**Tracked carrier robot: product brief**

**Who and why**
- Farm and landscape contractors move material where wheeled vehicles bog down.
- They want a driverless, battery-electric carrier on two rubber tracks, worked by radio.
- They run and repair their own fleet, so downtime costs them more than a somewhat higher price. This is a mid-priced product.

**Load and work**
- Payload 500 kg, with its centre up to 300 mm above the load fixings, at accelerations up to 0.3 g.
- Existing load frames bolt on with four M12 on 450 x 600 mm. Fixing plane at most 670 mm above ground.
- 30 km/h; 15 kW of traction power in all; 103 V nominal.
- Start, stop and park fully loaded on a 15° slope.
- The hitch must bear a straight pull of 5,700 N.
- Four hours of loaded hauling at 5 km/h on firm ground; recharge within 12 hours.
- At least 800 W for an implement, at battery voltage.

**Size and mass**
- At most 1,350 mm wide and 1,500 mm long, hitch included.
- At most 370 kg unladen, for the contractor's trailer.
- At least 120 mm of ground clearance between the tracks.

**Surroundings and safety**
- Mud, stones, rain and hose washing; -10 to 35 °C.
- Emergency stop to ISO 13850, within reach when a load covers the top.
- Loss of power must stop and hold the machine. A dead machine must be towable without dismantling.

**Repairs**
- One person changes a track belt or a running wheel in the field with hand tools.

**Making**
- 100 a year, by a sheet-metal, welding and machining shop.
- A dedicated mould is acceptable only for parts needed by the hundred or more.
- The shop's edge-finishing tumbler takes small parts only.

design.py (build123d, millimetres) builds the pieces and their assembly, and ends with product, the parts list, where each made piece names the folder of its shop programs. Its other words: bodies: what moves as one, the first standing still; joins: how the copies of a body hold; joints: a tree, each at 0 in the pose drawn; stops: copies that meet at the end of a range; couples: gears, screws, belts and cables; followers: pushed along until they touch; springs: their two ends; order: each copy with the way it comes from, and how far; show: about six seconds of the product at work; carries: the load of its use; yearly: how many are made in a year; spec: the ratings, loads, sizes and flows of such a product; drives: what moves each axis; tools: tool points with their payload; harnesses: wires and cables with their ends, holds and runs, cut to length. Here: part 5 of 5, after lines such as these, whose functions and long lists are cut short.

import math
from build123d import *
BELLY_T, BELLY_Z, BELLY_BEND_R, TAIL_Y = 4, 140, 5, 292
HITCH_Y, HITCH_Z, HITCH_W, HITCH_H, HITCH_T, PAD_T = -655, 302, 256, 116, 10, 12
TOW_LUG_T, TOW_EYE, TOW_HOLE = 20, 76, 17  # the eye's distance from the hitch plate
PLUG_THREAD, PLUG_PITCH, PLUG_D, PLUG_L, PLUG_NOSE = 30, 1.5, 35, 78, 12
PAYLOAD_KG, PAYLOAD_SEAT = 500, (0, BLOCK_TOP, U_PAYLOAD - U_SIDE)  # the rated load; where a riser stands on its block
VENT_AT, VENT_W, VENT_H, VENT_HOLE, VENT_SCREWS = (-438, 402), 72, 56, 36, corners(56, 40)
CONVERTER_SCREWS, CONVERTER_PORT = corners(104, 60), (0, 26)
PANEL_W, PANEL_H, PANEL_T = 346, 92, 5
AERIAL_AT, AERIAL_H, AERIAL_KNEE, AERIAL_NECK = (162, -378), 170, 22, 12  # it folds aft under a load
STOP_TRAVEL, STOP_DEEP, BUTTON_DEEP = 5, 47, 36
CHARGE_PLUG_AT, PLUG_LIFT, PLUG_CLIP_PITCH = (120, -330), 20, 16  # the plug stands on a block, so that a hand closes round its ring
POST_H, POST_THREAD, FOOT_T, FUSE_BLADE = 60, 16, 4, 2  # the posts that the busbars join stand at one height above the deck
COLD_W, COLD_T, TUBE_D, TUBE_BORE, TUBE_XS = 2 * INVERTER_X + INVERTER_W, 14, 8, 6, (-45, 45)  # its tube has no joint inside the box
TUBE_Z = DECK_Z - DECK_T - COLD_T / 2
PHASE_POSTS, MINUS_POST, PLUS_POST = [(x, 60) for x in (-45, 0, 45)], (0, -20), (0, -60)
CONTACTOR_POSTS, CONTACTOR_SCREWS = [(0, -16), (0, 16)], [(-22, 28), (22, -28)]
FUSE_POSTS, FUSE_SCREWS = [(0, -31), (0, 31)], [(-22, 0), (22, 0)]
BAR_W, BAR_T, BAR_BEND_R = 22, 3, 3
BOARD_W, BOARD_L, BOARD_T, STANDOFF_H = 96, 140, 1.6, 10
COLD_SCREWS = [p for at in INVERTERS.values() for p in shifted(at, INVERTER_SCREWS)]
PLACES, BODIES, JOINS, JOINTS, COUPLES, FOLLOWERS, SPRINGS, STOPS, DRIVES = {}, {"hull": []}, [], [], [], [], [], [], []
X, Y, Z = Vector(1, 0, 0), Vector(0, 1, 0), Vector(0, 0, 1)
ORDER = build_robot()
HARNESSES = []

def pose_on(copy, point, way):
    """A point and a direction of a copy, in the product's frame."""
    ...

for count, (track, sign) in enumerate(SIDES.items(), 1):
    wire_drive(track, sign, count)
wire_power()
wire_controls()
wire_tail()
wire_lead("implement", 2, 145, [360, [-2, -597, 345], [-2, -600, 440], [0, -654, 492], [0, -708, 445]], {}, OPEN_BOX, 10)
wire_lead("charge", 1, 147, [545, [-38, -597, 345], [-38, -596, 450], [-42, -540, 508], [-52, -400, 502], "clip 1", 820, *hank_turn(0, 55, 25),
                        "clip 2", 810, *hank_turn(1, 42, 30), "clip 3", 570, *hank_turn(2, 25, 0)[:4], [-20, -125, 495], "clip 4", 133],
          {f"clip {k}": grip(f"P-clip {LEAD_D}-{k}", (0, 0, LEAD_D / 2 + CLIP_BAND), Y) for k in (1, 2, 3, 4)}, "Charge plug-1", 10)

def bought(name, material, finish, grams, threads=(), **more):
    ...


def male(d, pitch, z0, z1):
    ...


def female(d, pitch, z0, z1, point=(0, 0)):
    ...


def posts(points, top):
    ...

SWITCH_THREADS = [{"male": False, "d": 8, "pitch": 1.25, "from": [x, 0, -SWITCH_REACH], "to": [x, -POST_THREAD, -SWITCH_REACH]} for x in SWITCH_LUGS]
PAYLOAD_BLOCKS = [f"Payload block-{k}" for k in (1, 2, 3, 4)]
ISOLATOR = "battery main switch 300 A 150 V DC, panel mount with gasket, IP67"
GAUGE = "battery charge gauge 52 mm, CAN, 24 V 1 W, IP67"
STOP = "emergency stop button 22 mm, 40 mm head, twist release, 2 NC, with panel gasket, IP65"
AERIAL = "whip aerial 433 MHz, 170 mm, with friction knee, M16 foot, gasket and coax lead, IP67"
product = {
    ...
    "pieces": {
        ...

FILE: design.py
        "Inverter": bought("motor inverter 120 V, 100 A rated, 250 A peak, with CAN and two-channel safe torque off", "aluminium base, plastic cover", "dark grey plastic", 2100, posts([*PHASE_POSTS, MINUS_POST, PLUS_POST], POST_H)),
        "Cold plate": bought("tubed cold plate 324 x 180 x 14, one copper tube 8 x 1 with long tails, 0.02 K/W", "aluminium", "aluminium", 2400, [t for p in COLD_SCREWS for t in female(5, 0.8, 0, -COLD_T, p)]),
        "Cooler": bought("liquid cooling unit 280 x 120 x 70: radiator, fans, pump and tank, 30 W/K, 24 V 30 W, IP67", "aluminium core in a sheet case", "black paint", 2300),
        "Contactor": bought("sealed DC contactor 350 A 450 V with mirror contact, coil 24 V 4 W", "PA6-GF30", "black plastic", 430, posts(CONTACTOR_POSTS, POST_H)),
        "Fuse holder": bought("fuse holder for bolt-down fuses, M8, 62 mm centres", "PBT-GF30", "black plastic", 210, posts(FUSE_POSTS[:1], POST_H) + posts(FUSE_POSTS[1:], POST_H + BAR_T)),
        "Main fuse": bought("bolt-down fuse 250 A 150 V DC", "copper and ceramic", "white ceramic", 55),
        "Tap fuse": bought("sleeved in-line fuse 16 A 250 V DC, 10 kA, with M8 tongue and 2.5 mm2 lead", "copper and ceramic", "black plastic", 9),
        "Cable lug": bought("crimped tube lug 50 mm2 M8, tinned", "copper", "tin", 34),
        "Current sensor": bought("Hall current sensor 500 A for a 22 x 3 bar, CAN, 24 V 1 W, with leads", "PBT-GF30", "black plastic", 55),
        "Safety relay": bought("two-channel safety relay 24 V 2 W, monitored reset, contacts 8 A", "PA6", "yellow plastic", 170),
        "Battery manager": bought("battery management unit (BMS) for two cell monitors, CAN, 24 V 2 W", "ABS", "black plastic", 110),
        "Radio receiver": bought("radio remote receiver 433 MHz with SMA socket, CAN and two stop contacts, 24 V 2 W", "ABS", "grey plastic", 100),
        "Aerial foot": bought(AERIAL, "brass and PA6", "black plastic", 30, male(16, 1.5, 0, -AERIAL_NECK)),
        "Aerial whip": bought(AERIAL, "wire in a plastic sheath", "black plastic", 10),
        "Converter": bought("isolated DC/DC converter 80-130 V to 24 V 200 W, off below 78 V, finned case with wall gasket, IP67", "aluminium", "#1d3f7a paint", 720, [t for p in CONVERTER_SCREWS for t in female(5, 0.8, 0, 10, p)]),
        "Vent": bought("battery box pressure relief vent with membrane and gasket, IP67, 72 x 56", "PA6-GF30 with brass inserts", "black plastic", 55, [t for p in VENT_SCREWS for t in female(5, 0.8, 0, 10, p)]),
        "Main switch": bought(ISOLATOR, "PA6-GF30", "black plastic", 330, male(30, 1.5, 0, PANEL_T + 8) + SWITCH_THREADS),
        "Main switch knob": bought(ISOLATOR, "PA6", "#8a1c18 plastic", 20),
        "Key switch": bought("key switch 22 mm, 1 NO, 24 V 10 A, IP65", "zinc die casting", "chrome", 70, male(22, 1.5, 0, -BUTTON_DEEP)),
        "Reset button": bought("panel push button 22 mm, 1 NO, 24 V, IP67", "aluminium", "black plastic", 30, male(22, 1.5, 0, -BUTTON_DEEP)),
        "Charge gauge": bought(GAUGE, "PC", "black plastic", 80, male(51.5, 2, 0, -BUTTON_DEEP)),
        "Gauge ring": bought(GAUGE, "PC", "black plastic", 7, female(51.5, 2, 0, 8)),
        "Data socket": bought("M12 A panel socket with 5 leads, 60 V 4 A, IP67", "brass, nickel plated", "nickel", 21, male(16, 1.5, 0, -15)),
        "Cooler socket": bought("M12 B panel socket with leads, 60 V 4 A, IP67", "brass, nickel plated", "nickel", 21, male(16, 1.5, 0, -15)),
        "Release inlet": bought("M12 T power panel plug with leads, 63 V 12 A, IP67 unmated", "brass, nickel plated", "nickel", 24, male(16, 1.5, 0, -15)),
        "Stop button body": bought(STOP, "pa6", "black plastic", 14, male(22, 1.5, 0, -13)),
        "Stop button head": bought(STOP, "pa6", "red plastic", 14),
        "Stop button contacts": bought(STOP, "pa6", "grey plastic", 28),
        "Implement plug": bought("round power coupler M30, 3 touch-proof socket contacts, 250 V 25 A, IP67 unmated, code A", "zinc die casting", "nickel", 170, male(PLUG_THREAD, 1.5, 0, -PLUG_NOSE)),
        "Charge plug": bought("round power coupler M30, 3 touch-proof socket contacts and 2 pilot contacts that break first, 250 V 25 A, IP67 unmated, code B", "PA6-GF30", "dark grey plastic", 90),
        "Gland M12": bought("brass cable gland M12 x 1.5, cable 3 to 6.5 mm, IP68", "brass", "nickel", 13, male(12, 1.5, 0, -6)),
        "Gland M16": bought("brass cable gland M16 x 1.5, cable 5 to 9 mm, IP68", "brass", "nickel", 23, male(16, 1.5, 0, -6)),
        "Gland M20": bought("brass cable gland M20 x 1.5, cable 7 to 13 mm, IP68", "brass", "nickel", 44, male(20, 1.5, 0, -7)),
        "Tube gland": bought("brass cable gland M16 x 1.5, 7 mm thread, silicone seal for 5 to 9 mm, IP68", "brass", "nickel", 24, male(16, 1.5, 0, -7)),
        "Panel nut M16": bought("thin lock nut M16 x 1.5", "brass", "nickel", 3, female(16, 1.5, 0, 3)),
        "Panel nut M20": bought("thin lock nut M20 x 1.5", "brass", "nickel", 4, female(20, 1.5, 0, 3)),
        "Panel nut M22": bought("thin lock nut M22 x 1.5", "brass", "nickel", 7, female(22, 1.5, 0, 4)),
        "Panel nut M30": bought("thin lock nut M30 x 1.5", "brass", "nickel", 16, female(30, 1.5, 0, 5)),
        "P-clip 12": bought("P-clip 12 mm, band 12 wide, rubber-lined steel, M6", "zinc steel", "black rubber", 7),
        "P-clip 35": bought("P-clip 35 mm, band 12 wide, rubber-lined steel, M6", "zinc steel", "zinc steel", 16),
        "Tie mount": bought("self-adhesive cable tie mount 19 x 19", "PA6", "black plastic", 1),
        "Standoff": bought("hexagon standoff M3 x 10, male-female, 5.5 across flats, brass", "brass", "brass", 2, male(3, 0.5, 0, -6) + female(3, 0.5, STANDOFF_H, STANDOFF_H - 7)),
        "Weld nut M12": bought("hexagon weld nut DIN 929 M12", "mild steel S235", "black paint", 14, female(12, 1.75, 0, 10)),
        "Weld nut M6": bought("hexagon weld nut DIN 929 M6", "mild steel S235", "black paint", 3, female(6, 1, 0, 5)),
        "Tension rod": {"bought": "ROD M12x130"},
        "Spring rod": {"bought": "ROD M12x340"},
        "Nut M12": {"bought": "ISO4032 M12"},
        "Thin nut M12": {"bought": "ISO4035 M12"},
        "Bolt M16x35": {"bought": "ISO4017 M16x35", "finish": "zinc steel"},
        "Bolt M12x30": {"bought": "ISO4017 M12x30", "finish": "zinc steel"},
        "Bolt M12x25": {"bought": "ISO4017 M12x25", "finish": "zinc steel"},
        "Bolt M10x40": {"bought": "ISO4017 M10x40", "finish": "zinc steel"},
        "Bolt M10x20": {"bought": "ISO4017 M10x20", "finish": "zinc steel"},
        "Bolt M8x20": {"bought": "ISO4017 M8x20", "finish": "zinc steel"},
        "Bolt M8x16": {"bought": "ISO4017 M8x16", "finish": "zinc steel"},
        "Cap screw M10x50": {"bought": "ISO4762 M10x50", "finish": "zinc steel"},
        "Cap screw M10x25": {"bought": "ISO4762 M10x25", "finish": "black zinc steel"},
        "Cap screw M8x25": {"bought": "ISO4762 M8x25"},
        "Cap screw M6x120": {"bought": "ISO4762 M6x120"},
        "Cap screw M6x80": {"bought": "ISO4762 M6x80"},
        "Cap screw M6x70": {"bought": "ISO4762 M6x70"},
        "Cap screw M6x16": {"bought": "ISO4762 M6x16"},
        "Cap screw M6x12": {"bought": "ISO4762 M6x12"},
        "Cap screw M5x30": {"bought": "ISO4762 M5x30"},
        "Cap screw M5x16": {"bought": "ISO4762 M5x16"},
        "Cap screw M5x12": {"bought": "ISO4762 M5x12"},
        "Cap screw M3x6": {"bought": "ISO4762 M3x6"},
        "Button screw M8x20": {"bought": "ISO7380 M8x20"},
        "Button screw M6x16": {"bought": "ISO7380 M6x16"},
        "Button screw M5x12": {"bought": "ISO7380 M5x12"},
        "Countersunk screw M4x16": {"bought": "ISO10642 M4x16"},
        "Set screw M6x10": {"bought": "ISO4026 M6x10"},
        "Tapping screw": {"bought": "TAPPING 4.2x13"},
        "Long tapping screw": {"bought": "TAPPING 4.2x19"},
        "Lock nut M8": {"bought": "ISO7040 M8"},
        "Lock nut M5": {"bought": "ISO7040 M5"},
        "Weld stud M5": bought("capacitor-discharge weld stud ISO 13918 PT M5 x 10, aluminium", "aluminium 5052-H32", "aluminium", 0.6, male(5, 0.8, 0.8, 10)),
        "Long weld stud M5": bought("capacitor-discharge weld stud ISO 13918 PT M5 x 30, aluminium", "aluminium 5052-H32", "aluminium", 1.6, male(5, 0.8, 0.8, 10 + PLUG_LIFT)),
        "Washer M5": {"bought": "ISO7089 M5"},
        "Washer M10": {"bought": "ISO7089 M10"},
        "Washer M12": {"bought": "ISO7089 M12"},
        "Ring dowel": {"bought": "ISO2338 6x24"},
        "Frame dowel": {"bought": "ISO2338 10x16"},
    },
    "bodies": BODIES,
    "joins": JOINS,
    "joints": JOINTS,
    "stops": STOPS,
    "couples": COUPLES,
    "followers": FOLLOWERS,
    "springs": SPRINGS,
    "drives": DRIVES,
    # The 500 kg stand on all four risers, with their centre up to 300 above them; each block takes its share where its riser screws in
    "tools": [{"on": block, "at": pose_on(block, PAYLOAD_SEAT, Y)[0], "payload_kg": PAYLOAD_KG / len(PAYLOAD_BLOCKS)} for block in PAYLOAD_BLOCKS],
    "carries": [{"on": PAYLOAD_BLOCKS, "newtons": 4900}],
    "harnesses": HARNESSES,
    "order": ORDER,
    "show": [{"move": {"left sprocket": 360, "right sprocket": 360}, "seconds": 2.5},
             {"move": {"left sprocket": 180, "right sprocket": 540}, "seconds": 1.5},
             {"move": {"left sprocket": 0, "right sprocket": 360}, "seconds": 1.5},
             {"move": {"stop button": STOP_TRAVEL}, "seconds": 0.5}],
    "spec": {"grams": 300000,
             "size": [1200, 1270, 655], "volts": 103, "watts": 15000,
             "flows": [{"of": "water", "bar": 1, "in": [TUBE_XS[0], TAIL_Y - 2, TUBE_Z], "out": [TUBE_XS[1], TAIL_Y - 2, TUBE_Z], "bore": 5}],  # with glycol
             "loads": [{"on": "Tow lug-1", "newtons": 5700, "way": [0, -1, 0], "at": [0, HITCH_Y - HITCH_T - TOW_EYE, HITCH_Z]}]},  # both drives at peak torque
}
